I spent Tuesday with the joint purchasing office of the city bus operators. Their workshops overhaul the battery packs of electric buses, and tighten the cover screws by hand, one at a time. They will tender for a six-axis industrial arm with a four-spindle nutrunner, and one fence panel that carries the tightening controller. With the buyers who follow such tenders, plan on 100 cells a year.

The same arm moves the packs, with grippers that the workshops own. It must hold 360 kg, centred up to 250 mm from the tool flange, with its wrist 2,500 mm out from its upright axis. The grippers fit ISO 9409-1-200-6-M12. Packs stand all round the arm, so there can be no dead sector.

The screws are M8 with 13 mm hexagon heads. They come in fours, at the corners of a 236 by 104 mm rectangle, each in a pocket 30 mm wide and 60 mm deep. Started by hand, they stand up to 40 mm proud. All four are tightened together, to 35 N m at most, and each screw's torque must be measured for the record.

The arm goes on existing concrete, with all its floor fixings inside a 1,400 mm square. The whole cell may weigh 3,000 kg. Supply is 400 V three-phase, 13.5 kW. The halls are at 5 to 40 °C. If the control fails, the three large axes must be stopped mechanically; if the power fails, the load must stay where it is.

The panel must be at least 1,800 mm high and stand a push of 1,000 N at 1,600 mm. The workshops fence the rest. Our standard drive cabinet stands outside and is not part of this job.

We build heavy machinery to order. At this number no large piece can carry its own metal tooling, and two fitters with one crane assemble each cell.

# The design

## What 360 kg at full stretch asks

I number the axes A1 to A6 from the floor up. The shoulder lies 500 mm out from A1, the link is 1,300 mm long, and the forearm is 1,025 mm long with an offset of 55 mm. Stretched, the wrist centre is 500 + 1,300 + 1,026 = 2,826 mm out. At the required 2,500 mm the elbow is still bent, so the wrist can move in any direction.

The load's centre lies 290 + 250 = 540 mm from the wrist centre. It asks 360 × 9.81 × 0.54 = 1,910 N m of A5, and as much of A4 when the hand is bent square. With the hand's own weight I count 2,000 N m. The reducers are rated at 2,250 and 2,300 N m.

At the elbow the load asks 360 × 9.81 × 1.565 = 5,530 N m. With the arm's own parts I estimate 7,500 of the 8,700 N m that A3 gives. At the shoulder the load asks 360 × 9.81 × 2.865 = 10,120 N m, and the arm itself brings the estimate to 23,300 N m.

## Holding the link up

A 48 N m motor through 256 to 1 gives A2 9,700 N m after losses, and the reducer is rated at 12,000. Neither comes near 23,300, so the link needs a counterbalance.

A counterweight 0.8 m behind the shoulder would have to weigh 14,100 / (9.81 × 0.8) = 1,800 kg, which breaks the 3,000 kg limit. I take a gas-loaded hydraulic cylinder instead. Its ring area is π/4 × (80² − 40²) = 3,770 mm², so 160 to 210 bar gives 60 to 79 kN. It pulls on a pin 200 mm from A2 and gives about 14,100 N m with the link level. That leaves 9,200 N m for the motor.

The two pins stand out from one side, which lets the rod pass beside the link's hub. They are 60 mm across, of 42CrMo4. At the journal's root the 109 kN of a hot 290 bar × 25 mm gives 129 MPa; the corner there needs a radius, which the model lacks.

## Keeping weight off the wrist

Motors at the wrist would need no long shafts. But three of 22 kg, moved forward by about 1.48 m, add 66 × 9.81 × 1.48 = 960 N m to A2, which then needs 10,160 of its 9,700. So they sit behind the elbow and drive through three shafts, one inside another: a 65 mm tube for A4, a 40 mm tube for A5 and a 20 mm bar for A6.

The bar turns at up to 3,760 rpm. Over a free 1.1 m it would whirl at (π / 1.1)² × 0.005 × 5,100 = 208 rad/s, or 2,000 rpm. A sintered bush near its middle, inside the A5 tube, shortens the span to about 0.6 m and raises that to some 6,000 rpm.

The A4 and A5 motors stand beside the middle one and drive by 25 mm AT10 belts, 25 teeth to 42. Bevel gears and a belt in each side of the fork carry A5 and A6 on. One cheek of the fork is bolted on, so that its inner face can be milled and the swing housing enters from the side.

## Turning past a full circle

A fixed stop for A1 would be a 60 mm pin against a 50 mm block, 288 mm from the axis. Together they take up 110 / 288 rad = 22 degrees, which is a dead sector. I let the pin drag the block 19 degrees either way along a trough in the base. A1 then travels ±185 degrees and meets its stop 3 degrees later.

An arm that runs on at 100 degrees/s with its load brings an estimated 13.3 kJ. Aluminium foam behind the pads crushes at 26 MPa × 50 × 90 mm = 117 kN, so it needs 114 of its 211 mm, which is another 23 degrees. A2 and A3 have cast lugs and polyurethane buffers.

The cables follow in a rolling loop inside the base drum. The hose rolls on 185 mm while it also follows the drum at 367 mm, which makes a true radius of 165 mm. The cabinet's single 34 mm motor cable would bend there at 4.9 diameters, and flexing servo cable wants at least 7.5. Six separate cables of 16 and 12 mm keep 150 / 16 = 9.4 diameters, even on the inside of the hose's bend. A smaller hose with data and tool cables rolls inside the loop.

## Four screws at once

One motor geared to four sockets cannot stop each screw at its own torque. Each spindle therefore has its own motor, 36 to 1 gearhead and torque transducer, in a 45 mm housing. The motor's 1.5 N m peak gives 1.5 × 36 × 0.83 = 45 N m. Four 3 mm pins on a 33 mm circle lead the reaction through the transducer; each takes 45 / (4 × 0.0165) = 680 N, or 96 MPa.

The socket slides 50 mm against a spring of about 12 to 33 N. It is 23 mm across and 84 mm long, to enter the pockets. The housings reach 346 mm above the spindle plate, so an 80 mm aluminium stem holds the plate away from the flange and leaves room for them. The tool hose runs along the forearm to the head, with a sprung reserve loop in a tray.

## Iron, aluminium and sand

Base, column, link, fork and swing housing are hollow, curved and stiff. Welded, each would take many formed plates and long jig work. Sand casting in ductile iron needs only patterns and cores, which suits 100 a year. It asks for draft, 3 mm of stock on milled faces, and 9 mm holes by which castings are screwed to their fixtures.

The forearm is cast in A356 with a 22 mm wall, because iron would weigh 2.6 times as much at the end of the link. Shafts are turned from 42CrMo4, brackets and plates are laser cut or milled, and most of the fence is sawn from tube, flat bar and extrusion. Only the small spindle covers and caps, 400 of each a year, are injection moulded. Motors, reducers, bearings, belts, counterbalance, spindle drives and controller modules are bought.

## Floor and fence

I estimate an overturning moment of 31,000 N m. The outer foot bolts then see 31,000 × 0.5 / (4 × 0.5²) = 15.5 kN each, well under the 120 kN to which the eight M24 bolts are tightened. They pull on four floor plates, each with four M16 resin anchors. That is 2 × 15.5 / 4 = 8 kN an anchor at rest; an emergency stop's pull must still be worked out.

The fence posts are 50 × 40 × 4 mm tube, braced to 493 mm. Pushed near one end, the panel puts some 950 N on one post. At its lowest nut hole, 530 mm up, that gives 950 N × 1.07 m = 1,020 N m, or about 170 MPa of the 235 that S235 bears.

## Building and reaching it

Plates, base, A1 reducer and drum come first, then the column, then the link with its reducer. The wrist and its shafts are built into the forearm on a bench, and the forearm is craned on as one. Whether two fitters with one crane manage every lift is to be tried. Counterbalance, tool head and fence follow. A hatch in the drum opens the rolling loop, capped ports in the forearm reach the motor belts, and the reducers' oil rooms have plugs.

## Against the brief

- 360 kg at 250 mm: to be tested. A2 has only some 4% in hand at full stretch, with the link just below level.
- Wrist reach: met, 2,826 mm. No dead sector: met, 370 degrees.
- Flange: met, but changing from nutrunner to gripper means undoing six screws, four plugs and the hose's clamps by hand. Screw pattern: met, 236 by 104 mm. Pockets: met, sockets 23 mm across and 84 mm long for 30 by 60 mm.
- Proud screws: met, 50 mm of travel for 40 mm.
- 35 N m with a record: to be tested. The drive peaks at 45 N m and each spindle measures, but the 9.5 mm square is weakened by a cross hole and must prove its life.
- Floor fixings: met, 1,210 mm square within 1,400 mm. The old concrete must be checked at each site.
- Mass: met, 2,595 kg estimated.
- 13.5 kW: to be tested over a real cycle, since the arm's motors add up to 34 kW. At full stretch A2 alone needs 9,200 N m × 1.57 rad/s = 14.4 kW to lift at full speed, so the cabinet must be set to slow it.
- 5 to 40 °C: to be tested. After fast strokes in heat the counterbalance may reach 290 of its 330 bar. At 5 °C its gas gives some 700 N m less than at 20 °C, which leaves A2 short at full stretch. In the cold the cabinet must keep the fully loaded wrist within the required 2,500 mm, where A2 needs about 9,200 + 700 − 360 × 9.81 × 0.326 = 8,750 N m.
- Mechanical stops: not met yet. A motor still driving at its 26,000 N m peak pushes with 90 of the A1 foam's 117 kN, so overtravel must cut the amplifiers, which nothing in the model does yet. On A2 the load alone brings ½ × 360 × (2.865 × 1.57)² = 3,640 J, too much for a 63 by 50 mm pad; the A2 and A3 buffers must be sized anew. The A1 foam must be renewed after a crash, and A4 and A6 have software limits only.
- Holding without power: met while the belts are whole. The A2 brake holds 80 × 256 = 20,500 N m against 9,200, and the A4 brake 22 × 42/25 × 121 = 4,470 N m. The wrist brakes act through belts, so a broken belt lets that axis swing with its load; the belts must be inspected. The manual must also set the age at which they are renewed, and keep people out of the load's swing until it is set down or propped.
- Panel: met for height, 2,100 mm against 1,800, and it carries the tightening controller; the push is to be tested on the workshop's own floor anchors, which are not part of the cell.

Two more points stay open. At 2.9 m from A1 the panel would save floor space, but it would stand within reach of the tool, and a failed control won't keep the arm away. The nutrunner reaches 2,826 + 290 + 790 = 3,906 mm, so no part of the panel stands nearer than 3,950 mm. That costs floor space and 1.3 m more of tool hose and cables. For gripped packs the need is still missed: one that reaches more than 3,950 − 2,826 = 1,124 mm from the wrist centre could hit the panel. The reach of the workshops' largest pack in its gripper has to be worked out, and the panel set beyond it. The model doesn't have that place yet, and can't be released for moving packs. The tool hose's worst pose uses an estimated 1,030 of its 1,100 mm reserve. That is too close for an estimate: the hose's path must be measured in that pose, and the tray lengthened if it runs short.

design.py (build123d, millimetres) builds the pieces and their assembly, and ends with product, the parts list, where each made piece names the folder of its shop programs. Its other words: bodies: what moves as one, the first standing still; joins: how the copies of a body hold; joints: a tree, each at 0 in the pose drawn; stops: copies that meet at the end of a range; loops: pins that close a linkage; couples: gears, screws, belts and cables; followers: pushed along until they touch; springs: their two ends; cables: drawn only; order: each copy with the way it comes from, and how far; show: about six seconds of the product at work; stands: false if it is held, hung or bolted down; mounted: what a wall, door or bench holds; pushed: stays until it is moved on; yearly: how many are made in a year; spec: the ratings, loads, sizes and flows of such a product; drives: what moves each axis; tools: tool points with their payload. Part 1 of 6:

FILE: design.py
"""Bolt-tightening cell: a six-axis arm for 360 kg, a four-spindle nutrunner, and a fence panel with its controller."""

import math
from bisect import bisect
from collections import defaultdict
from contextlib import contextmanager
from functools import cache
from itertools import accumulate
from typing import NamedTuple

from build123d import *


HERE = Location()
CUT = Mode.SUBTRACT
X, Y, Z = Vector(1, 0, 0), Vector(0, 1, 0), Vector(0, 0, 1)


def facing(way, x=0, y=0, z=0):
    """The frame of a face at (x, y, z) that looks this way; its own x is X, or Y on a face that looks along X."""
    return Plane((x, y, z), Y if abs(way.X) > 0.99 else X, way).location


def circle_of(count, diameter, start=0):
    turns = [math.radians(start + 360 * k / count) for k in range(count)]
    return [(diameter / 2 * math.cos(a), diameter / 2 * math.sin(a)) for a in turns]


def corners(x, y):
    return [(x, y), (-x, y), (-x, -y), (x, -y)]


class Cut(NamedTuple):
    """A machined feature, repeated at each spot of a face whose z points out of the metal.

    face: clears a disc, or a (length, width) rectangle, to `depth` above the face. seat: a fitting bore with a lead-in.
    pocket: a flat-bottomed round or (length, width, radius) recess. drill, tap, ream: holes. notch: a 90 degree cone.
    """

    kind: str
    at: Location
    size: float | tuple
    depth: float
    spots: tuple | list = ((0, 0),)
    through: bool = False
    pitch: float = 0  # of a fine thread

    def places(self, lift=0):
        return [self.at * Pos(x, y, lift) for x, y in self.spots]


class Ring(NamedTuple):
    """A circle of screws."""

    count: int
    thread: int
    circle: float

    @property
    def spots(self):
        return circle_of(self.count, self.circle, 180 / self.count)


class Reducer(NamedTuple):
    """A cycloidal reducer: the output face is at z = 0, the case's flange lies from `front` to `back`."""

    flange: float
    neck: float
    body: float
    hub: float
    bore: float
    front: float
    back: float
    length: float
    case: Ring
    carrier: Ring


class Motor(NamedTuple):
    """A servo motor: the flange's face is at z = 0 and the shaft points to +z."""

    square: float
    length: float
    cap: float
    pilot: float
    shaft: float
    shaft_length: float
    rotor: float
    foot: float
    screws: Ring
    plugs: tuple


class Hose(NamedTuple):
    """A corrugated hose in the drum: its place in the neck's wall, the radii of its track and of its bends, and its radius and lean in the column's slot."""

    diameter: float
    neck: tuple
    track: float
    bend: float
    slot: float
    lean: float


# Axes
SHOULDER_OUT, SHOULDER_UP, LINK_LENGTH = 500, 1045, 1300
FOREARM_LENGTH, FOREARM_DROP, HAND_LENGTH = 1025, 55, 290
BASE_YAW = -135
POSE = {"A1": 26, "A2": -76, "A3": 97, "A4": 48, "A5": 58, "A6": 152}
LIMITS = {"A1": (-185, 185), "A2": (-130, 20), "A3": (-100, 144), "A4": (-350, 350), "A5": (-120, 120), "A6": (-350, 350)}
OVERRUN = {"A1": 3, "A2": 3, "A3": 3, "A5": 1}  # degrees from a limit to its buffer; A4 and A6 have software limits only
MASTERING = {"A1": -20, "A2": -120, "A3": -40, "A4": 0, "A5": 0, "A6": 0}  # where each gauge finds its notch
GAUGE_REACH, GAUGE_PIN, NOTCH = 36, 4, 6  # from a cartridge's seat to the next link; the probe pushes the pin into the notch
HOLDER_WIDTH, HOLDER_THICK, HOLDER_GROOVE = 24, 10, 16
HOLDER_FOOT = {"Short": 22, "Long": 0}
HOLDER_SCREWS = {"Short": [(-88, 0), (-102, 0)], "Long": [(-124, 0), (-140, 0)]}  # from the cartridge
BUFFERS = {"Stop buffer": (63, 50, 16, 22), "Elbow buffer": (50, 40, 16, 22), "Wrist buffer": (40, 15, 10, 14)}  # pad and stud

# Shop practice
STOCK = 3  # on the machined faces of castings
LEAD_IN = 0.6
EDGE_BREAK, CAST_EDGE_BREAK = 0.5, 1  # on cut edges that a hand meets; the larger where a milled face runs out into a cast skin
BRUSHED = 0.3  # the edge break of laser-cut and sawn pieces that are too large for the tumbler
PLAY = 0.04  # of spigots and sliding shafts, on the diameter
TIGHT = 0.03  # of press fits, on the diameter
HEAVY = 0.09  # of press fits that nothing else secures, on the diameter
SNUG = 0.012  # of ball bearings' rings, on the diameter
PITCH = {3: 0.5, 4: 0.7, 5: 0.8, 6: 1, 8: 1.25, 10: 1.5, 12: 1.75, 16: 2, 20: 2.5, 24: 3}
TAP_DRILL = {3: 2.5, 4: 3.3, 5: 4.2, 6: 5, 8: 6.8, 10: 8.5, 12: 10.2, 16: 14, 20: 17.5, 24: 21}
CLEAR = {3: 3.4, 4: 4.5, 5: 5.5, 6: 6.6, 8: 9, 10: 11, 12: 13.5, 16: 17.5, 20: 22, 24: 25}
DRILL_POINT = 140
KEYS = {6: (6, 3.5, 2.8), 8: (5, 3.1, 2), 10: (8, 5, 3.3), 12: (8, 5, 3.3)}  # DIN 6885 by width: height, depth in shaft, depth in hub
KEY_LENGTH = {6: 20, 8: 28, 12: 22}
CIRCLIPS = {35: (33, 1.5, 43), 40: (37.5, 1.75, 49), 60: (57, 2, 71)}  # DIN 471 by shaft: groove, thickness, outside
SNAP_GROOVES, SNAP_WIRE, SNAP_ROOM = {17: 17.8, 26: 27}, (1.75, 1.2), 3  # flat-wire snap rings SB: groove by bore, section, and depth under the mouth
TOOLING_HOLE = 9  # castings are screwed to their fixtures through these
DIAMOND_SEAT = 12  # the pressed-in length of a diamond pin

# Bought drives
MAIN_REDUCER = Reducer(510, 440, 440, 350, 62, 40, 85, 180, Ring(24, 16, 476), Ring(18, 20, 300))
ELBOW_REDUCER = Reducer(430, 365, 365, 300, 42, 75, 115, 190, Ring(24, 16, 400), Ring(18, 16, 250))
ELBOW_LID = (324, 20)  # diameter and height of the step over its planet gears, which passes the outer shaft's bearing
ROLL_REDUCER = Reducer(296, 244, 230, 190, 74, 65, 110, 156, Ring(24, 10, 272), Ring(12, 12, 150))
PITCH_REDUCER = Reducer(266, 226, 226, 190, 38, 25, 65, 88, Ring(24, 8, 244), Ring(12, 12, 168))
HAND_REDUCER = Reducer(236, 196, 196, 168, 38, 25, 65, 85, Ring(24, 8, 214), Ring(12, 12, 148))
MAIN_MOTOR = Motor(192, 322, 42, 180, 38, 80, 104, 18, Ring(4, 12, 215), (40, 23))
WRIST_MOTOR = Motor(155, 262, 28, 130, 38, 58, 76, 14, Ring(4, 10, 165), (23, 23))
RATIO = {"A1": 256, "A2": 256, "A3": 249, "A4": 121, "A5": 140, "A6": 141, "spindle": 36}
BEARINGS = {"6005": (25, 47, 12), "6204": (20, 47, 14), "6208": (40, 80, 18), "6012": (60, 95, 18), "6016": (80, 125, 22)}
NEEDLES = {"HK2020": (20, 26, 20), "HK4012": (40, 47, 12)}
SEALS = {"Shaft seal": (72, 95, 10), "Shaft seal 20": (20, 26, 4), "Shaft seal 30": (30, 40, 7), "Shaft seal 40": (40, 52, 7), "Shaft seal 80": (80, 100, 10)}
OIL_WAY, FILLER_AT, DRAIN_AT = 10, (-118, 0), (0, 186)  # in a main reducer's carrier and lid
SEALING_RING, PLUG_SPOT_FACE = (12.2, 16, 1.5), (18, 1.5)  # DIN 7603 A; the flat under it where a port lies in a round face

# Floor plates and base
PLATE_THICK, PLATE_INNER, PLATE_OUTER, PLATE_LENGTH = 20, 385, 605, 600
ANCHOR_SPOTS = [(500, -265), (578, -90), (578, 90), (500, 265)]
FOOT_BOLTS, FOOT_PIN, PIN_COLLAR = [(500, -58), (500, 58)], (510, 0), (28, 3)
FOOT_BUSH, FOOT_BUSH_HEAD = (40, 30), (58, 8)  # its head lies in the plate's underside and takes the bolt's pull
FOOT_REACH, FOOT_WIDTH, FOOT_THICK = 542, 280, 38
SKIRT_RADIUS, DECK_HEIGHT, DECK_UNDER = 452, 113, 88
FORK_POCKET = (150, 360, 25, 84)  # from and to across the base, and above the floor plates
DRUM_RADIUS, DRUM_SHEET, DRUM_TOP, DRUM_ARC, BAND_HEIGHT = 432, 3, 563, 320, 28
DRUM_HOLE, DRUM_SCREW_HEIGHT, DRUM_SCREW_ANGLES = 7.5, 127, (-150, -90, -30, 30, 90, 150)
NECK_REACH, NECK_WIDTH = 460, 270
NECK_WINDOW = (-415, -320, 230, 400, 25)  # the harness's way into the drum
HATCH, HATCH_AT, HATCH_LAP = (48, 330), (-90, 215), 24  # degrees and height, on the drum's far side
# The drag stop of A1: a pin under the column pushes a block by its horn along a greased trough onto a pad, and rides over its foot, so that it can't tip.
# A run-on at 100 degrees/s with 360 kg brings 13.3 kJ, rotor included; the foam behind the pad takes it at 117 kN in 114 of its 211 mm, and is then renewed
DRAG_RADIUS, TROUGH_WIDTH, TROUGH_WALL, TROUGH_FLOOR, TROUGH_TOP = 288, 52, 22, 394, 484
DRAG_PIN, DRAG_PIN_SEAT, DRAG_PIN_LENGTH = 60, 574, 85
DRAG_WIDTH, DRAG_FOOT, DRAG_HORN = 49, 93, (50, 130)  # the block: its width, its foot's height, its horn's thickness and height
DRAG_ARC, DRAG_PAD_ARC, CRASH_PAD_ARC, TROUGH_END_ARC = 32, 4, 42, 8  # degrees
DRAG_TRAVEL = LIMITS["A1"][1] + OVERRUN["A1"] - 180 + round(math.degrees(math.asin((DRAG_PIN + DRAG_HORN[0]) / 2 / DRAG_RADIUS)))
TROUGH_ARC = DRAG_ARC + 2 * (DRAG_TRAVEL + DRAG_PAD_ARC + CRASH_PAD_ARC)
TERMINAL_BOX = (260, 180, 182)  # width, height, length
TERMINAL_HEIGHT, TERMINAL_LID = 335, 5
TERMINAL_SCREWS = corners(118, 78)
SOCKET_SPOTS, SOCKET_SCREWS, SOCKET_WINDOW = [(-72, 0), (0, 0), (72, 0)], corners(16, 65), (36, 112)

# Column
DISC_RADIUS, DISC_FLAT, DISC_UNDER, DISC_TOP, COLUMN_SEAT, COLUMN_TOP = 440, 328, 567, 585, 572, 622
COLUMN_SOLE, COLUMN_SOLE_RADIUS = DISC_UNDER + 1, 230  # the underside is milled out past the reducer's case, over which it turns
BASE_TOP = COLUMN_SEAT - MAIN_REDUCER.back
SHOULDER_SEAT, SHOULDER_MOTOR, SHOULDER_RIM = 60, 10, 108  # across, towards the link
COLUMN_WALL, COLUMN_PARTING = 26, 80
# height, back, front, far side, link side, fullness, parting
COLUMN_ROWS = [
    (575, 170, 412, -225, 205, (3, 3.4), COLUMN_PARTING),
    (625, 182, 480, -185, 165, (4, 4), COLUMN_PARTING),
    (700, 195, 600, -165, 135, (5, 4.5), COLUMN_PARTING),
    (800, 203, 715, -160, 124, (5, 5), COLUMN_PARTING),
    (900, 208, 780, -160, 124, (5, 5.5), COLUMN_PARTING),
    (1030, 210, 800, -160, 124, (5, 5.5), COLUMN_PARTING),
    (1150, 228, 772, -152, 124, (5, 5), COLUMN_PARTING),
    (1235, 282, 718, -128, 124, (5, 3.8), COLUMN_PARTING),
    (1285, 342, 658, -65, 124, (5, 2.6), COLUMN_PARTING),
    (1315, 405, 595, 10, 124, (5, 2.2), COLUMN_PARTING),
    (1330, 478, 522, 62, 124, (5, 2.2), COLUMN_PARTING),
]
TAIL_PLAN, TAIL_THICK = [(250, 84), (0, 208), (-540, 232)], 60  # the wall from the shoulder to the balancer's pivot
MOTOR_WELL, COLLAR_THICK, TOWER_FLOOR = 173, 45, 630  # a collar round the A1 motor ties the tower to the hub
SHOULDER_STOP, SHOULDER_LUG = (162, 316, 146), 30  # angle, radius and side of the A2 buffers; half the lug between them
BALANCER_PIVOT, BALANCER_SIDE = (-415, 858), 345
BALANCER_CRANK = (-37, -197)  # on the link
BALANCER_PIN, BALANCER_EYE, BALANCER_SEAT = 60, 50, 20  # diameter, width of an eye, length of the spigot
PIN_FLANGE, PIN_SHOULDER, PIN_GRIP, PIN_RING = (132, 22), 24, 9, Ring(8, 12, 102)  # each pin is bolted on by its flange
# 1.1 l of oil into 5.2 l of nitrogen: 160 bar upright, 210 at the stop, 290 after a fast stroke at 55 C; 14100 N m with the link level
BALANCER_BORE, BALANCER_ROD = 80, 40
SLOT_ROOT, SLOT_WIDTH = 320, 110  # the harness's way through the disc
SLOT_COVER_AT, SLOT_COVER_SCREWS, SLOT_COVER_THICK, SLOT_CLAMP = -416, [(0, side * (SLOT_WIDTH / 2 + 22)) for side in (-1, 1)], 10, (-74, 170)
# Two polyurethane hoses: NW 48 for the six motor cables, and NW 36 for the data and tool cables, whose loop rolls inside the other's
HARNESS = [Hose(54.5, (-364, 280), 367, 185, 352, 45), Hose(42, (-382, 345), 398, 145, 405, 25)]
LOOP_AT, LOOP_MIDDLE, NECK_MOUTH = 15, 326, 28  # angle and height of both loops' centre; from the middle of the neck's wall to the hoses' ends
# Thick and thin motor cables lie in turn, loose in their hose; a rubber star in each of its ends takes their pull
MOTOR_LANES, MOTOR_LANE_CIRCLE = ("A1", "A4", "A2", "A5", "A3", "A6"), 30
MOTOR_BOX, MOTOR_BOX_AT, MOTOR_BOX_SCREWS = (200, 110, 70), (-235, 205, 745), [(0, -65), (0, 65)]  # inside the tail wall
# Its sockets and their cables' diameters
MOTOR_BOX_SOCKETS = {"in": (-62, 21, 46), "A1": (66, 26, 16), "A2": (10, 26, 16), "A3": (66, -28, 16), "A4": (20, -30, 12), "A5": (-22, -30, 12), "A6": (-64, -30, 12)}
RESOLVER_BOX, RESOLVER_BOX_AT = (190, 130, 50, 6), (-110, -285)
RESOLVER_LID_SCREWS, RESOLVER_BOX_SCREWS = corners(89, 59), [(-40, 0), (40, 0)]
RESOLVER_BOARD, RESOLVER_BOARD_SCREWS = (140, 84), corners(65, 37) + [(0, 37), (0, -37)]
RESOLVER_PLUGS, SENSOR_PLUGS = -30, 14  # the plugs' places on the boards
BOARD_THICK, BOX_FLOOR, BOX_WALL, LID_THICK, STANDOFF = 1.6, 8, 12, 5, 10

# Link
HUB_RADIUS, HUB_INNER, HUB_OUTER = 277, 112, 300
HEAD_RADIUS, MOUTH_RADIUS, ELBOW_SEAT, RECESS_FLOOR = 190, 150, 230, 280
LINK_WALL = 26
# along, half width, half width of the outer face, inner side, outer side
LINK_ROWS = [
    (-40, 278, 222, 205, 510),
    (90, 266, 206, 185, 517),
    (220, 226, 182, 195, 525),
    (380, 186, 156, 236, 528),
    (560, 162, 138, 265, 527),
    (800, 155, 132, 272, 515),
    (965, 160, 138, 258, 494),
    (1120, 177, 157, 234, 451),
    (1300, HEAD_RADIUS, 179, 232, 397),
]
ARCH = [(-2, 300), (-2, 266), (42, 232, 120), (68, 75, 160), (-32, -80, 55), (66, -168, 90), (76, -300)]
LINK_PADS = [(192, 527, 0), (965, 495, 10)]  # along, height, slope
PAD_SIZE, PAD_SCREWS = (70, 144, 6), [(0, -35), (0, 35)]
ELBOW_INNER_RING, SEALING_CAP = Ring(6, 16, 100), 44

# Forearm
ARM_BACK, ARM_FRONT, ARM_WALL, ELBOW_MOTOR, ARM_PADS = -295, 500, 22, -125, -133  # the wall is thick enough to feed the pads and end walls
ARM_SEAT = ELBOW_SEAT - ELBOW_REDUCER.back
ARM_SEAT_DEPTH = ELBOW_REDUCER.length - ELBOW_LID[1] - ELBOW_REDUCER.back + 2
# along, top, bottom, far side, link side, fullness, parting
ARM_ROWS = [
    (ARM_BACK - STOCK, -187, 297, -129, 129, 4, 0),
    (-180, -188, 296, -129, 129, 3.8, 0),
    (-60, -195, 285, -124, 124, 3.4, 0),
    (60, -185, 245, -124, 124, 3, 0),
    (160, -152, 226, -130, 130, 2.6, 0),
    (260, -128, 214, -138, 138, 2.3, 0),
    (400, -103, 207, -146, 146, 2.05, 0),
    (ARM_FRONT + STOCK, -93, 203, -148, 148, 2, 0),
]
MOTOR_PLATE = (484, 258, 25, 90)  # height, width, thickness, corner
MOTOR_PLATE_SCREWS, MOTOR_PLATE_PINS = corners(96, 102) + corners(160, 94), [(128, 100), (-128, -96)]
MOTOR_TEETH, SHAFT_TEETH, MOTOR_BELT = 25, 42, 660  # AT10 belts from the A4 and A5 motors
MOTOR_SPACING, MOTOR_SLIDE = 160.4, (156, 163)  # a belt lies taut at 160.2, and has its 600 N a span here; the ends of the motor's slots
NUT_PLATE, NUT_POCKET = (140, 12, 12, 112), 14  # square, thickness, corner and bore; the depth of its pocket
BULKHEAD, BACKLASH = -186, 0.15
RING_SPIGOT = 244
ELBOW_STOP, ELBOW_LUG, ELBOW_LUG_FOOT = (200, 250, 166), 28, 138  # angle, radius and side of the A3 buffers; half the lug between them
# The tool hose's return unit: the spring follows the hose round its bight, which rolls forward in a tray by half of what is paid out
TOOL_HOSE, RETURN_SPRING, RETURN_LEAN = 34, (44, 2.5), 7  # the spring's diameter and wire
RETURN_RISE, RETURN_STRAIGHT, RETURN_BEND, RETURN_ARC, RETURN_COLLAR = 60, 952, 130, 140, (50, 8, 18)
TRAY_SHEET, TRAY_STANDOFF, TRAY_DEPTH, TRAY_LIP, TRAY_ROOM = 3, 45, 58, 30, 29  # room: from the hose's middle to a wall
TRAY_BACK, TRAY_WALLS, TRAY_WEB, TRAY_FRONT = -1110, (-1010, -760), -535, -420  # from the guide; the walls' rear end, and the upper one's front
PLUG_BEND = 40  # the radius on which the wrist motors' cables turn into their plugs, under the tray
CLAMP_AT, CLAMP_RISE, CLAMP_SCREWS, CONDUIT = (235, -134, 25), 38, [(-44, 0), (44, 0)], 56

# Wrist, from its centre
FORK_SEAT, FORK_TOP, FORK_UNDER, FORK_GAP, CHEEK_THICK = -360, 142, -135, 114, 33
CHEEK_OUTER = FORK_UNDER - CHEEK_THICK
BULB_RADIUS, SWING_TOP, PITCH_SEAT, HAND_SEAT = 140, 108, -138, 268
NOSE_RADIUS, PITCH_STOP = 118, (175, 35)  # the A5 buffers meet the swing housing's nose so far out, and so many degrees towards the cheek
COVER_FRONT, COVER_BACK, COVER_SPAN, COVER_HEIGHT, COVER_WALL = 107, 92, 256, 62, 5
COVER_SCREWS = [(-38, 92), (-38, -92), (-196, 83), (-196, -83)]
CHEEK_SCREWS = [(-300, 58), (-300, -58), (-262, 69), (-262, -69), (-222, 56), (-222, -56), (-192, 24), (-192, -24)]
CHEEK_PINS = {(16, 32): (-172, 0), (10, 24): (-325, 24)}
CROSS_SHAFT = {"A5": -270, "A6": -245}
MITRE_MODULE, MITRE_TEETH, MITRE_BACK, MITRE_NOSE = 2.5, 30, 58, 27  # back and nose from the apex
HOLLOW_MITRE_BACK = CROSS_SHAFT["A5"] - FORK_SEAT - BEARINGS["6208"][2]
CARTRIDGE, CARTRIDGE_FLANGE, CARTRIDGE_LIP, CARTRIDGE_SCREWS = 80, 114, 8, circle_of(4, 100)
CARTRIDGE_LENGTH = {"Short": 28, "Middle": FORK_TOP - MITRE_BACK, "Long": -CHEEK_OUTER - MITRE_BACK}
CARTRIDGE_NOSE, CARTRIDGE_NOSE_LENGTH = 58, {"Short": 16, "Middle": 0, "Long": 0}  # it carries the outer bearing into the pulley, close to the belt
STUB, STUB_LENGTH = 20, 30
PULLEY_TEETH, PULLEY_DIAMETER, PULLEY_LENGTH, BELT_WIDTH, BELT_PITCH = 24, 74.6, 38, 25, 10  # AT10
TENSIONER, TENSIONER_THROW, TENSIONER_AT, TENSIONER_SINK, TENSIONER_GRIP = 56, 12, (-135, 12), 8, 41
# The steady bush is a stock size of ISO 2795, 24 r7 outside; the middle shaft's hollow bar is ordered honed, so that the bush slides in
STEADY_BUSH, STEADY_BORE, STEADY_AT = (20, 24, 20), 24.1, 500
# outside, bore, back and front in the forearm, key
WRIST_SHAFTS = {
    "A4": (65, 44, BULKHEAD - 37, 560, 12),
    "A5": (40, STEADY_BORE, -260, FOREARM_LENGTH + CROSS_SHAFT["A5"] - MITRE_NOSE - 8, 8),
    "A6": (20, 0, -292, FOREARM_LENGTH + CROSS_SHAFT["A6"] + MITRE_BACK + BEARINGS["6204"][2], 6),
}
SHAFT_ENDS = {"A4": (60, 55, 68), "A5": (35, 35, HOLLOW_MITRE_BACK - MITRE_NOSE - 8)}  # diameter, and lengths to the rear and front shoulders
SHAFT_KEYS = {"A4": (25, 18), "A5": (20, 20), "A6": (15, 29)}  # middles of the keys from the back and the front
PULLEY_HUB = 5  # from a hollow shaft's back to its pulley's hub
FLANGE_DIAMETER, FLANGE_PILOT, FLANGE_RING, FLANGE_PIN = 256, 125, Ring(6, 12, 200), (100, 0)  # ISO 9409-1-200-6-M12

# Tool head, from the flange
ADAPTER_DIAMETER, ADAPTER_LENGTH, STEM_DIAMETER, STEM_BORE, STEM_SOCKET = 242, 95, 80, 40, 10
STEM_RING, STEM_PIN, COLLAR_AT, HOSE_CLAMPS = Ring(4, 8, 60), (30, 0), 275, (232, 345)
SPINDLE_PLATE, SPINDLE_PLATE_AT = (352, 236, 14, 20), 548
SPINDLE_SPOTS = corners(118, 52)
# A spindle, from the plate's underside
HOUSING_DIAMETER, HOUSING_BORE, HOUSING_TOP, HOUSING_ROOF = 45, 38, -360, 12
NOSE_HOLE, NOSE_BACK, NOSE_LENGTH, NOSE_SCREWS = 41, -34, 102, [(0, -29), (0, 29)]
HOUSING_SCREWS, HOUSING_SCREWS_AT = (225, 315), -22  # they hold the housing on the nose's spigot, and clock it
SPINDLE_STACK = (HOUSING_TOP + HOUSING_ROOF, -214, -114, NOSE_BACK)  # motor, gearhead, transducer
STACK_GAP, STACK_CORD = 3.2, 4  # an O-ring in it presses the stack together
STACK_PINS, STACK_PIN = circle_of(4, 33, 45), (3, 4)  # they lead the reaction from motor and gearhead through the transducer to the nose
SLEEVE_BACK, SLEEVE_FLOOR, THRUST_WASHER = -78, -58, 1.5
SLIDE_DIAMETER, SLIDE_BACK, SLIDE_TRAVEL = 13, 45, 50
SLIDE_HEXAGON, GUIDE_BUSH = 14, (17, 6)  # the shaft slides in the sleeve's broached hexagon
SOCKET_AT, SOCKET_LENGTH, SQUARE, SQUARE_LENGTH = 158, 84, 9.5, 11  # ISO 1174, 3/8 inch
PLUG_SIDE, CAP_HEIGHT, CAP_END, CAP_SCREWS, SHELL_SCREWS = 74, 25, 17, [(-12, 0), (12, 0)], (-334, -46)
# A metal floor closes the cap and carries the connector, which is drawn onto it by its lock nut
CAP_FLOOR, CAP_FLOOR_SCREWS, CAP_WIRE_WAY = 5, [(0, -13), (0, 13)], (12, 32)  # the way for the board's lead: diameter and place
PLUG_THREAD, PLUG_STUB, PLUG_NUT = 20, 12, (24, 3)
SENSOR_BOARD, SENSOR_BOARD_AT, SENSOR_BOARD_SCREWS = (56, 24), -88, [(-23, 0), (23, 0)]

# Fence, from the middle of its front at the floor; all of it stands beyond the nutrunner's reach of 3906 from A1
FENCE_AT, FENCE_WIDTH, FENCE_HEIGHT = (2310, -3930), 1250, 2100
POST, RAIL, STILE, STRIP = (50, 40, 4), (50, 40), (40, 40, 4), (20, 10)
POST_X, STILE_X, UPRIGHT_X, PANEL_BOTTOM = (FENCE_WIDTH - POST[0]) / 2, 527, 225, 112
RAIL_HEIGHTS, RAIL_HOLES = (530, 977, 1375, 1675, FENCE_HEIGHT - RAIL[0] / 2), (-345, -115, 115, 345)
SHOE, SHOE_AT, SHOE_HOLES = (180, 335, 8), (-7, 155), corners(68, 135) + [(-68, -20), (68, -20)]
HEEL_LENGTH, BRACE_RISE, BRACE_RUN, BRACE = 235, 435, 205, (30, 10)
MESH_PITCH, MESH_WIRE, STRIP_SETBACK, RIVET_NUT_HOLE = 30, 2.5, 6, 11
PANEL_OPENING = (2 * STILE_X - STILE[0], FENCE_HEIGHT - PANEL_BOTTOM - 2 * STILE[0])
# The tool hose passes the mesh where one crossing is cut out, in a grommet; the plate covers the wires' ends
HOSE_PORT, HOSE_PLATE, HOSE_GROMMET = (60, 1510), (80, 3), (44, 48, 2.5)  # its place; square and thickness; hole, and the lips' diameter and thickness

# Controller
PROFILE, FRAME_WIDTH, FRAME_BOTTOM, FRAME_TOP, CROSS_BARS = 40, 500, 1233, 1675, (1429, 1576)
RACK, RACK_AT = (384, 272, 10, 6), (-22, 1552)
POWER_WIDTH, DRIVE_WIDTH, MODULE_HEIGHT, MODULE_DEPTH, MODULE_SCREWS = 148, 68, 276, 205, (-91, 80)
POWER_X = RACK_AT[0] - 2 * DRIVE_WIDTH
DRIVE_X = [POWER_X + POWER_WIDTH / 2 + DRIVE_WIDTH * (k + 0.5) for k in range(4)]
HOOD = (156, 152, 250, 172)  # width, height, depth at the top and at the bottom

BASE = Pos(0, 0, PLATE_THICK) * Rot(Z=BASE_YAW)
COLUMN = BASE * Rot(Z=POSE["A1"])
SHOULDER = Pos(SHOULDER_OUT, 0, SHOULDER_UP) * Rot(X=-90)
LINK = COLUMN * SHOULDER * Rot(Z=POSE["A2"])
ARM = LINK * Pos(LINK_LENGTH, 0, 0) * Rot(Z=POSE["A3"])
ROLL = ARM * Pos(FOREARM_LENGTH, FOREARM_DROP, 0)
WRIST = ROLL * Rot(X=POSE["A4"])
SWING = WRIST * Rot(Z=POSE["A5"])
TOOL = SWING * Pos(HAND_LENGTH, 0, 0) * Rot(Y=90) * Rot(Z=POSE["A6"])
FENCE = Pos(*FENCE_AT)
FLIP = Rot(X=180)


# Features


def rod(diameter, z0, z1, at=HERE, mode=Mode.ADD):
    with Locations(at * Pos(0, 0, (z0 + z1) / 2)):
        Cylinder(diameter / 2, abs(z1 - z0), mode=mode)


def outline(points, plane=Plane.XY):
    """A sketch through corners (x, y), or (x, y, radius) where they are rounded."""
    with BuildSketch(plane) as sketch:
        turn = sum(a[0] * b[1] - a[1] * b[0] for a, b in zip(points, [*points[1:], points[0]]))
        Polygon(*[p[:2] for p in points][:: 1 if turn > 0 else -1], align=None)
        for x, y, radius in (p for p in points if len(p) > 2 and p[2]):
            fillet(sketch.vertices().sort_by_distance((x, y, 0))[0], radius)
    return sketch.sketch


def slab(points, z0, z1, at=HERE, mode=Mode.ADD, taper=0):
    plane = Plane(at * Pos(0, 0, z0))
    extrude(outline(points, plane), abs(z1 - z0), dir=plane.z_dir * math.copysign(1, z1 - z0), taper=taper, mode=mode)


def oblong(x0, x1, y0, y1, radius=0):
    return [(x0, y0, radius), (x1, y0, radius), (x1, y1, radius), (x0, y1, radius)]


def centred(length, width, radius=0):
    return oblong(-length / 2, length / 2, -width / 2, width / 2, radius)


def turned(profile, at=HERE, mode=Mode.ADD, arc=360):
    """Revolves corners (radius, z) about the frame's z."""
    revolve(outline(profile, Plane(at * Rot(X=90))), Axis(at.position, Plane(at).z_dir), arc, mode=mode)


def tube(outside, bore, z0, z1, at=HERE, mode=Mode.ADD):
    turned(oblong(bore / 2, outside / 2, z0, z1), at, mode)


def egg(front, back, span, z=0):
    """The sketch round two circles: radius `front` at the origin and radius `back` at x = -span."""
    lean = math.asin((front - back) / span)
    a = (-front * math.sin(lean), front * math.cos(lean))
    b = (-span - back * math.sin(lean), back * math.cos(lean))
    with BuildSketch(Plane.XY.offset(z)) as sketch:
        with BuildLine():
            ThreePointArc((a[0], -a[1]), (front, 0), a)
            Line(a, b)
            ThreePointArc(b, (-span - back, 0), (b[0], -b[1]))
            Line((b[0], -b[1]), (a[0], -a[1]))
        make_face()
    return sketch.sketch


def sector(width, arc, corner, z=0):
    """The sketch of a stretch of the drag stop's track, evenly to both sides of -x."""
    with BuildSketch(Plane.XY.offset(z)) as sketch:
        with BuildLine():
            inner, outer = (CenterArc((0, 0), DRAG_RADIUS + side * width / 2, 180 - arc / 2, arc, mode=Mode.PRIVATE) for side in (-1, 1))
            add([inner, outer])
            Line(inner @ 0, outer @ 0)
            Line(inner @ 1, outer @ 1)
        make_face()
        fillet(sketch.vertices(), corner)
    return sketch.sketch


def pilot_hole(cut):
    """Diameter and full depth of the drill that opens a hole."""
    if cut.kind == "tap":
        return cut.size - cut.pitch if cut.pitch else TAP_DRILL[cut.size], cut.depth + (0 if cut.through else 3 * PITCH[cut.size])
    if cut.kind == "notch":
        return 2, cut.depth
    if cut.kind == "ream":
        return cut.size - 0.2, cut.depth + (0 if cut.through else 0.6)
    return cut.size, cut.depth


@cache
def removed_by(kind, size, depth, through):
    """The metal that one feature takes away."""
    with BuildPart() as metal:
        if kind == "face" and isinstance(size, tuple):
            slab(centred(*size), 0, depth)
        elif kind == "face":
            rod(size, 0, depth)
        elif isinstance(size, tuple):
            with BuildSketch():
                SlotOverall(*size[:2]) if 2 * size[2] == size[1] else RectangleRounded(*size)
            extrude(amount=-depth)
        elif kind == "seat":
            turned([(0, 0), (size / 2 + LEAD_IN, 0), (size / 2, -LEAD_IN), (size / 2, -depth), (0, -depth)])
        elif kind == "pocket" or through:
            rod(size, -depth, 0)
        else:
            drill, deep = pilot_hole(Cut(kind, HERE, size, depth))
            point = drill / 2 / math.tan(math.radians(DRILL_POINT / 2))
            turned([(0, 0), (drill / 2, 0), (drill / 2, -deep), (0, -deep - point)])
            turned([(0, 0), (size / 2, 0), (0, -size / 2)]) if kind == "notch" else rod(size, -depth, 0)
    return metal.part


def machine(*cuts):
    for cut in cuts:
        metal = removed_by(cut.kind, cut.size, cut.depth, cut.through)
        with Locations(*cut.places()):
            add(metal, mode=CUT)


def break_rims(faces, size=EDGE_BREAK):
    chamfer([edge for face in faces for edge in face.outer_wire().edges()], size)


def deburr(*cuts):
    """Breaks both mouths of holes that go right through."""
    for cut in cuts:
        mouth = [(0, 1), (cut.size / 2 + BRUSHED + 1, 1), (cut.size / 2 - 1, -1 - BRUSHED), (0, -1 - BRUSHED)]
        for at in cut.places():
            turned(mouth, at, CUT)
            turned(mouth, at * Pos(0, 0, -cut.depth) * FLIP, CUT)


def square_edges(part, sheet):
    """The cut edges of a bent sheet: those along its two sides, where the faces meet square."""
    normals = defaultdict(list)
    for face in part.faces():
        for edge in face.edges():
            normals[edge].append(face.normal_at(edge @ 0.5))
    return [edge for edge, pair in normals.items() if abs(pair[0].dot(pair[-1])) < 0.01 and not math.isclose(edge.length, sheet)]


def holes(at, size, depth, spots=((0, 0),)):
    return Cut("drill", at, size, depth, spots, True)


def tapped(at, ring, depth):
    return Cut("tap", at, ring.thread, depth, ring.spots)


def cleared(at, ring, depth):
    return holes(at, CLEAR[ring.thread], depth, ring.spots)


def bearing_seat(at, name, depth=0, through=False, tight=SNUG):
    return Cut("seat", at, BEARINGS[name][1] - tight, depth or BEARINGS[name][2], through=through)


def oil_port(at, wall):
    """The thread of an oil plug; through a thick wall, with a way drilled on behind it."""
    if wall <= 35:
        return [Cut("tap", at, 12, wall, through=True, pitch=1.5)]
    return [holes(at, OIL_WAY, wall), Cut("tap", at, 12, 16, pitch=1.5)]


def spot_face(port):
    return Cut("pocket", port.at * Pos(0, 0, PLUG_SPOT_FACE[1]), *PLUG_SPOT_FACE)


def gauge_seat(at, wall):
    """The thread of a zeroing cartridge, and the way of its pin."""
    return [holes(at, GAUGE_PIN + 2, wall), Cut("tap", at, 10, 14)]


def notch(gauge):
    return Cut("notch", gauge * Pos(0, 0, -GAUGE_REACH), NOTCH, NOTCH / 2)


def buffer_thread(name, at):
    return Cut("tap", at, BUFFERS[name][2], BUFFERS[name][3] + 2)


def stop_angles(axis):
    """Each end of an axis's travel, as (side, the angle at which it meets its buffer)."""
    return [(side, limit + side * OVERRUN[axis]) for side, limit in zip((-1, 1), LIMITS[axis])]


def keyseat(diameter, z, width):
    """The seat of a parallel key on the +x side of a shaft along z."""
    return Cut("pocket", Pos(diameter / 2 + 1, 0, z) * Rot(Y=90), (KEY_LENGTH[width], width, width / 2), KEYS[width][1] + 1)


def snap_groove(bore, mouth):
    """Diameter, start and end of a snap ring's groove, in a bore that opens towards +z."""
    return SNAP_GROOVES[bore], mouth - SNAP_ROOM, mouth - SNAP_ROOM + SNAP_WIRE[1] + 0.1


def keyed_bore(diameter, width, z0, z1):
    rod(diameter, z0, z1, mode=CUT)
    slab(oblong(0, diameter / 2 + KEYS[width][2], -width / 2, width / 2), z0, z1, mode=CUT)


def flank(module, teeth, steps):
    """One involute flank from root to tip, as (radius, angle from the tooth's middle)."""
    pressure = math.radians(20)
    pitch = module * teeth / 2
    base, root, tip = pitch * math.cos(pressure), pitch - 1.25 * module, pitch + module
    half = (math.pi * module / 2 - BACKLASH) / 2 / pitch + math.tan(pressure) - pressure
    radii = [root + (tip - root) * k / steps for k in range(steps + 1)]
    rolls = [math.acos(min(base / r, 1)) for r in radii]
    return [(r, half - math.tan(a) + a) for r, a in zip(radii, rolls)]


# Sculpted bodies


def section(x, y0, y1, z0, z1, above, below, mid, slope):
    """The outline across X at x, widest at height mid; fullness 2 is an ellipse, 6 nearly square; slope is the draft."""
    y, half, edges = (y0 + y1) / 2, (y1 - y0) / 2, []
    for high, power in ((z1 - mid, above), (z0 - mid, below)):
        lean = min(slope * abs(high), 0.6 * half)
        turns = [k * math.pi / 400 for k in range(401)]
        rise = [abs(math.sin(t)) ** (2 / power) if 0 < k < 400 else 0 for k, t in enumerate(turns)]
        across = [math.copysign(abs(math.cos(t)) ** (2 / power), math.cos(t)) for t in turns]
        fine = [Vector(x, y + (half - lean * r) * a, mid + high * r) for a, r in zip(across, rise)]
        run = [0, *accumulate((b - a).length for a, b in zip(fine, fine[1:]))]
        spots = [(bisect(run, run[-1] * k / 12) - 1, run[-1] * k / 12) for k in range(1, 12)]
        points = [fine[i] + (fine[i + 1] - fine[i]) * ((s - run[i]) / (run[i + 1] - run[i])) for i, s in spots]
        ways = [Vector(0, -lean, way * high).normalized() * (run[-1] / 12) for way in (1, -1)]
        edges.append(Edge.make_spline([fine[0], *points, fine[-1]], ways, parameters=list(range(13)), scale=False))
    return Wire(edges)


def even(rows, count):
    """Rows at even steps, on curves that pass through the given ones and never overshoot them."""
    steps = [math.hypot(b[0] - a[0], max(abs(v - u) for u, v in zip(a[1:5], b[1:5]))) for a, b in zip(rows, rows[1:])]
    rates = [[(v - u) / h for u, v in zip(a, b)] for a, b, h in zip(rows, rows[1:], steps)]
    inner = [[2 * p * q / (p + q) if p * q > 0 else 0 for p, q in zip(a, b)] for a, b in zip(rates, rates[1:])]
    slopes, out = [rates[0], *inner, rates[-1]], []
    for i in range(count):
        s, k = i * sum(steps) / (count - 1), 0
        while k < len(steps) - 1 and s > steps[k]:
            s, k = s - steps[k], k + 1
        t, h = s / steps[k], steps[k]
        weights = ((1 + 2 * t) * (1 - t) ** 2, t * t * (3 - 2 * t), t * (1 - t) ** 2 * h, t * t * (t - 1) * h)
        out.append([sum(w * v for w, v in zip(weights, four)) for four in zip(rows[k], rows[k + 1], slopes[k], slopes[k + 1])])
    return out


def body(rows, wall=0, at=Plane.XY, draft=2, count=16):
    """A smooth solid along X through rows (x, y0, y1, z0, z1, fullness, mid); with a wall, the room inside it."""
    rows = [(*r[:5], *(r[5] if isinstance(r[5], tuple) else (r[5], r[5])), r[6]) for r in rows]

    def slant(k, i):
        a, b = rows[max(k - 1, 0)], rows[min(k + 1, len(rows) - 1)]
        return math.hypot(1, (b[i] - a[i]) / (b[0] - a[0]))

    rows = [(r[0], *(r[i] + wall * slant(k, i) * (1 if i % 2 else -1) for i in range(1, 5)), *r[5:]) for k, r in enumerate(rows)]
    rows = even(rows, count)
    slopes = [math.tan(math.radians(draft)) * min(max(slant(k, 1), slant(k, 2)), 4) for k in range(count)]
    return Solid.make_loft([at * section(*r, s) for r, s in zip(rows, slopes)])


def link_section(x, half, face, z0, z1):
    """The link across X: a crowned outer face, then on each side a crease, a bevel and a rounded flank."""
    deep = z1 - z0
    crease, shoulder, heel = z1 - 0.09 * face, z1 - 0.42 * deep, z0 + 0.07 * half
    edges = [Edge.make_three_point_arc((x, -face, crease), (x, 0, z1), (x, face, crease))]
    for s in (1, -1):
        flank_points = [(x, s * half, shoulder), (x, s * 0.985 * half, (shoulder + heel) / 2), (x, s * 0.92 * half, heel)]
        edges.append(Edge.make_line(*[(x, s * face, crease), flank_points[0]][::s]))
        edges.append(Edge.make_spline([Vector(p) for p in flank_points[::s]], parameters=[0, 1, 2]))
    back = Edge.make_three_point_arc((x, 0.92 * half, heel), (x, 0, z0), (x, -0.92 * half, heel))
    return Wire([*edges[:3], back, edges[4], edges[3]])


def casting(skin, room, *cuts):
    with BuildPart() as piece:
        add(skin)
        add(room, mode=CUT)
        machine(*cuts)
    return piece.part


# Base frame


def round_the_base(spots, turns=(0, 90, 180, 270)):
    return [tuple(Vector(*p).rotate(Axis.Z, a))[:2] for a in turns for p in spots]


SOLE_RADIUS = SKIRT_RADIUS - (SKIRT_RADIUS - DRUM_RADIUS - 4) * STOCK / (DECK_HEIGHT + STOCK)
TERMINAL_FACE = facing(-X, -NECK_REACH, 0, TERMINAL_HEIGHT)
BASE_TOOLING = holes(Pos(0, 0, DECK_HEIGHT + 2), TOOLING_HOLE, 32, circle_of(12, 760, 15)[:5] + circle_of(12, 760, 15)[7:])
BASE_BOLTS = holes(Pos(0, 0, FOOT_THICK - 2), CLEAR[24], FOOT_THICK, round_the_base(FOOT_BOLTS))
BASE_PINS = Cut("ream", FLIP, 20, FOOT_THICK, round_the_base([FOOT_PIN], (90, 270)), True)
DRUM_SCREWS = [Cut("tap", Rot(Z=a) * facing(X, DRUM_RADIUS - DRUM_SHEET, 0, DRUM_SCREW_HEIGHT), 6, 24, through=True) for a in DRUM_SCREW_ANGLES]
TERMINAL_THREADS = Cut("tap", TERMINAL_FACE, 8, 16, TERMINAL_SCREWS)
EARTH_THREAD = Cut("tap", TERMINAL_FACE * Pos(0, 120), 8, 13)
BASE_GAUGE = Plane((-DISC_RADIUS - GAUGE_REACH, 0, DISC_UNDER + 7), Z, -X).location
BASE_GAUGE_THREADS = Cut("tap", BASE_GAUGE * Pos(0, 0, -HOLDER_THICK), 6, 12, HOLDER_SCREWS["Long"])
BASE_CUTS = [
    Cut("face", FLIP, 2 * FOOT_REACH + 70, STOCK + 1),
    BASE_PINS,
    Cut("pocket", FLIP, PIN_COLLAR[0] + 8, PIN_COLLAR[1] + 0.2, BASE_PINS.spots),
    Cut("pocket", FLIP, FOOT_BUSH[0] + 8, FOOT_BUSH[1] - PLATE_THICK + 1, round_the_base(FOOT_BOLTS)),
    Cut("face", Pos(0, 0, BASE_TOP), 519, STOCK + 1),
    Cut("seat", Pos(0, 0, BASE_TOP), MAIN_REDUCER.body, 48, through=True),
    tapped(Pos(0, 0, BASE_TOP), MAIN_REDUCER.case, 30),
    *[Cut("pocket", Rot(Z=turn) * Pos(0, 0, FOOT_THICK + 1), 46, 3, FOOT_BOLTS) for turn in range(0, 360, 90)],
    BASE_BOLTS,
]


def trough_walls(mode=Mode.ADD):
    under = TROUGH_FLOOR - TROUGH_WALL
    extrude(sector(TROUGH_WIDTH + 2 * TROUGH_WALL, TROUGH_ARC + 2 * TROUGH_END_ARC, 25, under), TROUGH_TOP - under, dir=Z, mode=mode)


@cache
def base_skin():
    rim = DRUM_RADIUS - DRUM_SHEET
    with BuildPart() as skin:
        skirt = [(0, -STOCK), (SKIRT_RADIUS, -STOCK), (DRUM_RADIUS + 4, DECK_HEIGHT), (rim, DECK_HEIGHT)]
        spigot = [(rim - 0.5, 140), (rim - 16, 140), (rim - 19, DECK_HEIGHT, 5)]
        turned([*skirt, *spigot, (325, DECK_HEIGHT, 20), (261, 430, 60), (259, BASE_TOP + STOCK), (0, BASE_TOP + STOCK)])
        for turn in range(0, 360, 90):
            foot = Rot(Z=turn)
            slab(oblong(340, FOOT_REACH, -FOOT_WIDTH / 2, FOOT_WIDTH / 2, 45), -STOCK, FOOT_THICK, foot, taper=4)
            root = outline(oblong(345, 528, -130, 130, 45), Plane(foot * Pos(0, 0, FOOT_THICK - 4)))
            loft([root, outline(oblong(345, 440, -112, 112, 30), Plane(foot * Pos(0, 0, DECK_HEIGHT - 2)))])
            slab(oblong(458, 600, -88, 88, 22), FOOT_THICK, DECK_HEIGHT + 2, foot, CUT, -4)  # recess for the bolts
        neck = [(-200, 60), (-410, 60), (-NECK_REACH, 170, 30), (-NECK_REACH, 436), (-456, BASE_TOP + STOCK), (-423, BASE_TOP + STOCK), (-420, 445, 15), (-200, 445)]
        slab(neck, -NECK_WIDTH / 2, NECK_WIDTH / 2, Rot(X=90))  # its rib ends level with the reducer's seat, to lie on the table
        trough_walls()
        slab(oblong(-147, -94, -16, 16, 5), 0, -20, BASE_GAUGE_THREADS.at)
    return skin.part


@cache
def base_room():
    bore = MAIN_REDUCER.body / 2 - STOCK
    inner, outer, floor, roof = FORK_POCKET
    with BuildPart() as room:
        for sx, sy in corners(1, 1):
            slab(oblong(sy * inner, sy * outer, floor, roof, 22), sx * 150, sx * SKIRT_RADIUS, facing(X))
        slab(centred(200, 130, 20), -115, 30, TERMINAL_FACE)
        slab([(-200, 60), (-372, 60), (-372, DECK_UNDER), (-439, 195, 20), (-439, 418, 12), (-200, 418)], -108, 108, Rot(X=90))
        trough_walls(CUT)
        skirt = [(0, -40), (428, -40), (428, 0), (412, DECK_UNDER, 15), (302, DECK_UNDER, 30)]
        turned([*skirt, (236, 425), (bore, 444), (bore, BASE_TOP + 40), (0, BASE_TOP + 40)])
        extrude(sector(TROUGH_WIDTH, TROUGH_ARC, 6, TROUGH_FLOOR), BASE_TOP + STOCK - TROUGH_FLOOR, dir=Z)
        slab(oblong(*NECK_WINDOW), -NECK_WIDTH / 2 - 8, NECK_WIDTH / 2 + 8, Rot(X=90))
    return room.part


def make_base_frame():
    milled, over = casting(base_skin(), base_room(), *BASE_CUTS, BASE_TOOLING), STOCK - CAST_EDGE_BREAK
    with BuildPart() as bevel:  # breaks the rim of the sole
        rod(BASE_CUTS[0].size, 0, STOCK)
        turned([(0, 0), (SOLE_RADIUS - CAST_EDGE_BREAK, 0), (SOLE_RADIUS + over, STOCK), (0, STOCK)], mode=CUT)
        for turn in range(0, 360, 90):
            slab(oblong(340, FOOT_REACH + over, -FOOT_WIDTH / 2 - over, FOOT_WIDTH / 2 + over, 45 + over), STOCK, 0, Rot(Z=turn), CUT, 45)
    with BuildPart() as base:
        add(milled)
        add(bevel.part, mode=CUT)
        deburr(BASE_TOOLING._replace(at=Pos(0, 0, DECK_HEIGHT), depth=DECK_HEIGHT - DECK_UNDER))
        machine(*DRUM_SCREWS, TERMINAL_THREADS, EARTH_THREAD, BASE_GAUGE_THREADS)
    return base.part


# Rotating column

UPRIGHT_PLANE = Plane((0, 0, 0), Z, Y)
TAIL_FACE = facing(Y, BALANCER_PIVOT[0], BALANCER_SIDE - BALANCER_EYE / 2 - PIN_SHOULDER, BALANCER_PIVOT[1])
BOX_PAD = Pos(*RESOLVER_BOX_AT, COLUMN_TOP)
BOX_PAD_CORE = (90, 40, 16)  # the pad is cored out from below
SLOT_PAD = Pos(SLOT_COVER_AT, 0, DISC_TOP)
DRAG_FACE = facing(-Z, DRAG_RADIUS, 0, DRAG_PIN_SEAT)
SHOULDER_STOP_AT = Rot(Z=SHOULDER_STOP[0]) * Pos(SHOULDER_STOP[1], 0)
SHOULDER_STOP_REACH = SHOULDER_LUG + BUFFERS["Stop buffer"][1]

SHOULDER_BUFFERS = [SHOULDER * SHOULDER_STOP_AT * facing(side * Y, 0, side * SHOULDER_LUG, SHOULDER_STOP[2]) for side in (-1, 1)]
SHOULDER_GAUGE = Rot(Z=193) * facing(-Z, 318, 0, HUB_INNER + 2 - GAUGE_REACH)
SHOULDER_CARRIER = SHOULDER * Rot(Z=100)  # its oil way is at the top
FILLERS = [Pos(*FILLER_AT, COLUMN_TOP), SHOULDER_CARRIER * facing(-Z, *FILLER_AT, SHOULDER_MOTOR)]
MOTOR_BOX_THREADS = Cut("tap", facing(-Y, *MOTOR_BOX_AT), 6, 14, MOTOR_BOX_SCREWS)
COLUMN_HOLES = [
    Cut("tap", SHOULDER_BUFFERS[1], BUFFERS["Stop buffer"][2], 2 * SHOULDER_LUG, through=True),
    *gauge_seat(SHOULDER * SHOULDER_GAUGE, SHOULDER_RIM - SHOULDER_GAUGE.position.Z),
    *[cut for at in FILLERS for cut in oil_port(at, COLUMN_TOP - COLUMN_SEAT)],
    MOTOR_BOX_THREADS,
    notch(Rot(Z=-MASTERING["A1"]) * BASE_GAUGE),
]
COLUMN_TOOLING = holes(Pos(0, 0, DISC_TOP), TOOLING_HOLE, 22, [(0, 390), (200, 340), (-200, 340), (-330, 150), (-330, -170), (60, -390), (220, -320)])
COLUMN_CUTS = [
    Cut("face", facing(-Z, z=COLUMN_SOLE), 2 * COLUMN_SOLE_RADIUS, STOCK + 1),
    Cut("seat", facing(-Z, z=COLUMN_SOLE), MAIN_REDUCER.hub, COLUMN_SEAT - COLUMN_SOLE),
    Cut("face", DRAG_FACE, PIN_FLANGE[0] + 4, DRAG_PIN_SEAT - DISC_UNDER),
    Cut("seat", DRAG_FACE, BALANCER_PIN, BALANCER_SEAT + 2),
    tapped(DRAG_FACE, PIN_RING, 28),
    Cut("face", Pos(0, 0, COLUMN_TOP), 340, STOCK + 1),
    Cut("seat", Pos(0, 0, COLUMN_TOP), MAIN_MOTOR.pilot, 6),
    tapped(Pos(0, 0, COLUMN_TOP), MAIN_MOTOR.screws, 25),
    cleared(facing(-Z, z=COLUMN_SEAT), MAIN_REDUCER.carrier, COLUMN_TOP - COLUMN_SEAT + STOCK),
    Cut("face", BOX_PAD, (130, 80), STOCK + 1),
    Cut("tap", BOX_PAD, 6, 14, RESOLVER_BOX_SCREWS),
    Cut("tap", SLOT_PAD, 8, DISC_TOP - DISC_UNDER, SLOT_COVER_SCREWS, True),
    Cut("face", SHOULDER * Pos(0, 0, SHOULDER_SEAT + 4), 376, STOCK + 1),
    Cut("seat", SHOULDER * Pos(0, 0, SHOULDER_SEAT + 4), MAIN_REDUCER.hub, 4),
    cleared(SHOULDER * Pos(0, 0, SHOULDER_SEAT), MAIN_REDUCER.carrier, SHOULDER_SEAT - SHOULDER_MOTOR + STOCK),
    Cut("face", SHOULDER * facing(-Z, z=SHOULDER_MOTOR), 356, STOCK + 1),
    Cut("seat", SHOULDER * facing(-Z, z=SHOULDER_MOTOR), MAIN_MOTOR.pilot, 6),
    Cut("tap", SHOULDER * Pos(0, 0, SHOULDER_SEAT), 12, SHOULDER_SEAT - SHOULDER_MOTOR + STOCK, MAIN_MOTOR.screws.spots, True),
    Cut("face", TAIL_FACE, 160, STOCK + 1),
    Cut("seat", TAIL_FACE, BALANCER_PIN, BALANCER_SEAT + 2),
    tapped(TAIL_FACE, PIN_RING, 28),
]


def column_collar():
    with BuildPart() as collar:
        turned([(MOTOR_WELL, 600), (MOTOR_WELL + 4, 900), (MOTOR_WELL + COLLAR_THICK, 900), (MOTOR_WELL + COLLAR_THICK + 12, 600)], Rot(Z=-92), arc=142)
        slab([(0, 600), (0, 626), (120, 760, 300), (200, 890), (260, 890), (260, 600)], -260, 260, Rot(X=90), Mode.INTERSECT)
    return collar.part


@cache
def column_skin():
    (x, z), collar = BALANCER_PIVOT, column_collar()
    with BuildPart() as skin:
        with BuildSketch(Plane.XY.offset(DISC_UNDER + 8)):
            with BuildLine():
                inner, outer = ([(u + 0.6 * s * (u > 0), v + s) for u, v in TAIL_PLAN] for s in (-TAIL_THICK / 2, TAIL_THICK / 2))
                Spline(*inner)
                Line(inner[-1], outer[-1])
                Spline(*outer[::-1])
                Line(outer[0], inner[0])
            make_face()
        extrude(amount=450, dir=Z)
        tail = [(300, 570), (300, 955), (130, 955, 200), (-60, 915, 400), (x + 10, z + 105, 70), (x - 110, z + 15, 70), (-345, 640, 60), (-326, 570)]
        slab(tail, -300, 0, Rot(X=90), Mode.INTERSECT)
        rod(2 * MOTOR_WELL + 12, DISC_UNDER, 1000, mode=CUT)
        add(collar)
        add(body(COLUMN_ROWS, at=UPRIGHT_PLANE, count=22))
        turned([(0, SHOULDER_RIM), (362, SHOULDER_RIM, 25), (366, 260), (0, 260)], SHOULDER, CUT)
        lug = [(-30, 70), (10, 70), (66, 125), (66, SHOULDER_STOP[2] + 34), (-30, SHOULDER_STOP[2] + 34, 4)]
        slab(lug, -SHOULDER_LUG, SHOULDER_LUG, SHOULDER * SHOULDER_STOP_AT * Rot(X=90))
        slab(oblong(-45, 18, -18, 18, 16), 0, SHOULDER_GAUGE.position.Z - SHOULDER_RIM + 1, SHOULDER * SHOULDER_GAUGE)
        under = [(0, COLUMN_SOLE - STOCK), (COLUMN_SOLE_RADIUS - 7, COLUMN_SOLE - STOCK), (COLUMN_SOLE_RADIUS - 4, COLUMN_SOLE), (DISC_RADIUS, COLUMN_SOLE)]
        deck = [(DISC_FLAT, DISC_TOP, 30), (225, COLUMN_TOP - 1, 60), (MOTOR_WELL - 3, COLUMN_TOP - 1), (166, COLUMN_TOP + STOCK)]
        turned([*under, (DISC_RADIUS, DISC_TOP, 5), *deck, (0, COLUMN_TOP + STOCK)])
        turned([(0, STOCK), (68, STOCK), (72, -40), (68, -96, 8), (0, -96)], TAIL_FACE)
        slab(centred(70, MOTOR_BOX[1] + 44, 10), -40, 0, MOTOR_BOX_THREADS.at)
        slab(centred(120, 70, 12), DISC_TOP - COLUMN_TOP - 5, STOCK, BOX_PAD)
        slab(oblong(-DISC_RADIUS - 60, -SLOT_ROOT, -SLOT_WIDTH / 2, SLOT_WIDTH / 2, 35), DISC_UNDER, COLUMN_TOP, mode=CUT)
    return skin.part


@cache
def column_room():
    motor, seat = SHOULDER_MOTOR - STOCK, SHOULDER_SEAT + 4 + STOCK
    with BuildPart() as room:
        add(body([(TOWER_FLOOR, 200, 480, -180, 160, 4, COLUMN_PARTING), *COLUMN_ROWS[2:9]], COLUMN_WALL, UPRIGHT_PLANE, count=20))
        web, cheek = [(0, motor), (172, motor), (182, motor + 14), (288, motor + 14)], SHOULDER_RIM - COLUMN_WALL
        turned([*web, (286, cheek, 10), (380, cheek), (480, 240), (0, 240)], SHOULDER, CUT)
        turned([(0, -200), (215, -200), (207, -10), (80, -10), (80, seat), (0, seat)], SHOULDER)
        tube(414, 370, -20, motor + 14, SHOULDER)
        turned([(0, seat), (184, seat), (188, seat - 11), (258, seat - 11, 8), (262, 160), (0, 160)], SHOULDER)
        for x, y, turn, top in ((222, 80, -41, 795), (238, -66, 0, 700)):  # cored out where collar, tail and tower meet
            slab(centred(96 if y > 0 else 70, 32, 15), TOWER_FLOOR - 8, top, Pos(x, y) * Rot(Z=turn))
        slab(centred(*BOX_PAD_CORE), DISC_UNDER - STOCK - COLUMN_TOP, -COLUMN_WALL, BOX_PAD, taper=5)
        rod(160, DISC_UNDER - 20, COLUMN_TOP + 20)
        rod(BALANCER_PIN - 2 * STOCK, -125, 20, TAIL_FACE)
    return room.part


def make_rotating_column():
    return casting(column_skin(), column_room(), *COLUMN_CUTS, COLUMN_TOOLING, *COLUMN_HOLES)


# Link arm

ELBOW = Pos(LINK_LENGTH, 0, 0)
HUB_SEAT = facing(-Z, z=SHOULDER_SEAT + MAIN_REDUCER.back)
CRANK_FACE = Pos(*BALANCER_CRANK, BALANCER_SIDE - BALANCER_EYE / 2 - PIN_SHOULDER)
PAD_FACES = [Pos(x, 0, z) * Rot(Y=slope) for x, z, slope in LINK_PADS]
RECESS_CLAMP = ELBOW * Pos(-79, 0, RECESS_FLOOR - 7) * Rot(Z=90)
LINK_TOOLING = [
    holes(Pos(LINK_PADS[0][0], 0, HUB_OUTER + 2), TOOLING_HOLE, 42, PAD_SCREWS),
    holes(ELBOW * Pos(0, 0, RECESS_FLOOR), TOOLING_HOLE, 50, circle_of(6, 180)),
]
LINK_CUTS = [
    Cut("face", HUB_SEAT, MAIN_REDUCER.flange + 4, 36),
    Cut("seat", HUB_SEAT, MAIN_REDUCER.body, 24, through=True),
    tapped(HUB_SEAT, MAIN_REDUCER.case, 30),
    Cut("face", ELBOW * facing(-Z, z=ELBOW_SEAT - 4), 350, STOCK + 1),
    Cut("seat", ELBOW * facing(-Z, z=ELBOW_SEAT - 4), ELBOW_REDUCER.hub, 4),
    cleared(ELBOW * facing(-Z, z=ELBOW_SEAT), ELBOW_REDUCER.carrier, RECESS_FLOOR - ELBOW_SEAT + STOCK),
    cleared(ELBOW * facing(-Z, z=ELBOW_SEAT), ELBOW_INNER_RING, RECESS_FLOOR - ELBOW_SEAT + 10 + STOCK),
    Cut("pocket", ELBOW * Pos(0, 0, RECESS_FLOOR + STOCK), 26, STOCK, ELBOW_REDUCER.carrier.spots),
    Cut("face", ELBOW * Pos(0, 0, RECESS_FLOOR + 10), 156, STOCK + 1),
    Cut("seat", ELBOW * Pos(0, 0, RECESS_FLOOR + 10), SEALING_CAP, 11),
    Cut("tap", RECESS_CLAMP, 8, 19, CLAMP_SCREWS),
    Cut("face", CRANK_FACE, PIN_FLANGE[0] + 8, 6),
    Cut("seat", CRANK_FACE, BALANCER_PIN, BALANCER_SEAT + 2),
]
PAD_THREADS = [Cut("tap", at, 16, 32, PAD_SCREWS, True) for at in PAD_FACES]
ELBOW_STOP_AT = Rot(Z=ELBOW_STOP[0]) * Pos(ELBOW_STOP[1], 0)
ELBOW_STOP_REACH = ELBOW_LUG + BUFFERS["Elbow buffer"][1]
ELBOW_BUFFERS = [ELBOW * ELBOW_STOP_AT * facing(side * Y, 0, side * ELBOW_LUG, ELBOW_STOP[2]) for side in (-1, 1)]
ELBOW_GAUGE = Rot(Z=-MASTERING["A3"]) * ELBOW_STOP_AT * facing(-Z, z=ELBOW_LUG_FOOT - GAUGE_REACH)
HUB_PLUG = Pos(-55, 5, HUB_OUTER - 14)  # oil behind it tells of a leak at the reducer's lid
LINK_HOLES = [
    tapped(CRANK_FACE, PIN_RING, 28),
    *oil_port(HUB_PLUG, 24),
    Cut("tap", ELBOW_BUFFERS[1], BUFFERS["Elbow buffer"][2], 2 * ELBOW_LUG, through=True),
    holes(Pos(*DRAIN_AT, HUB_OUTER), 22, 40),
    notch(Rot(Z=-MASTERING["A2"]) * SHOULDER_GAUGE),
    notch(ELBOW * Rot(Z=MASTERING["A3"]) * ELBOW_GAUGE),
]
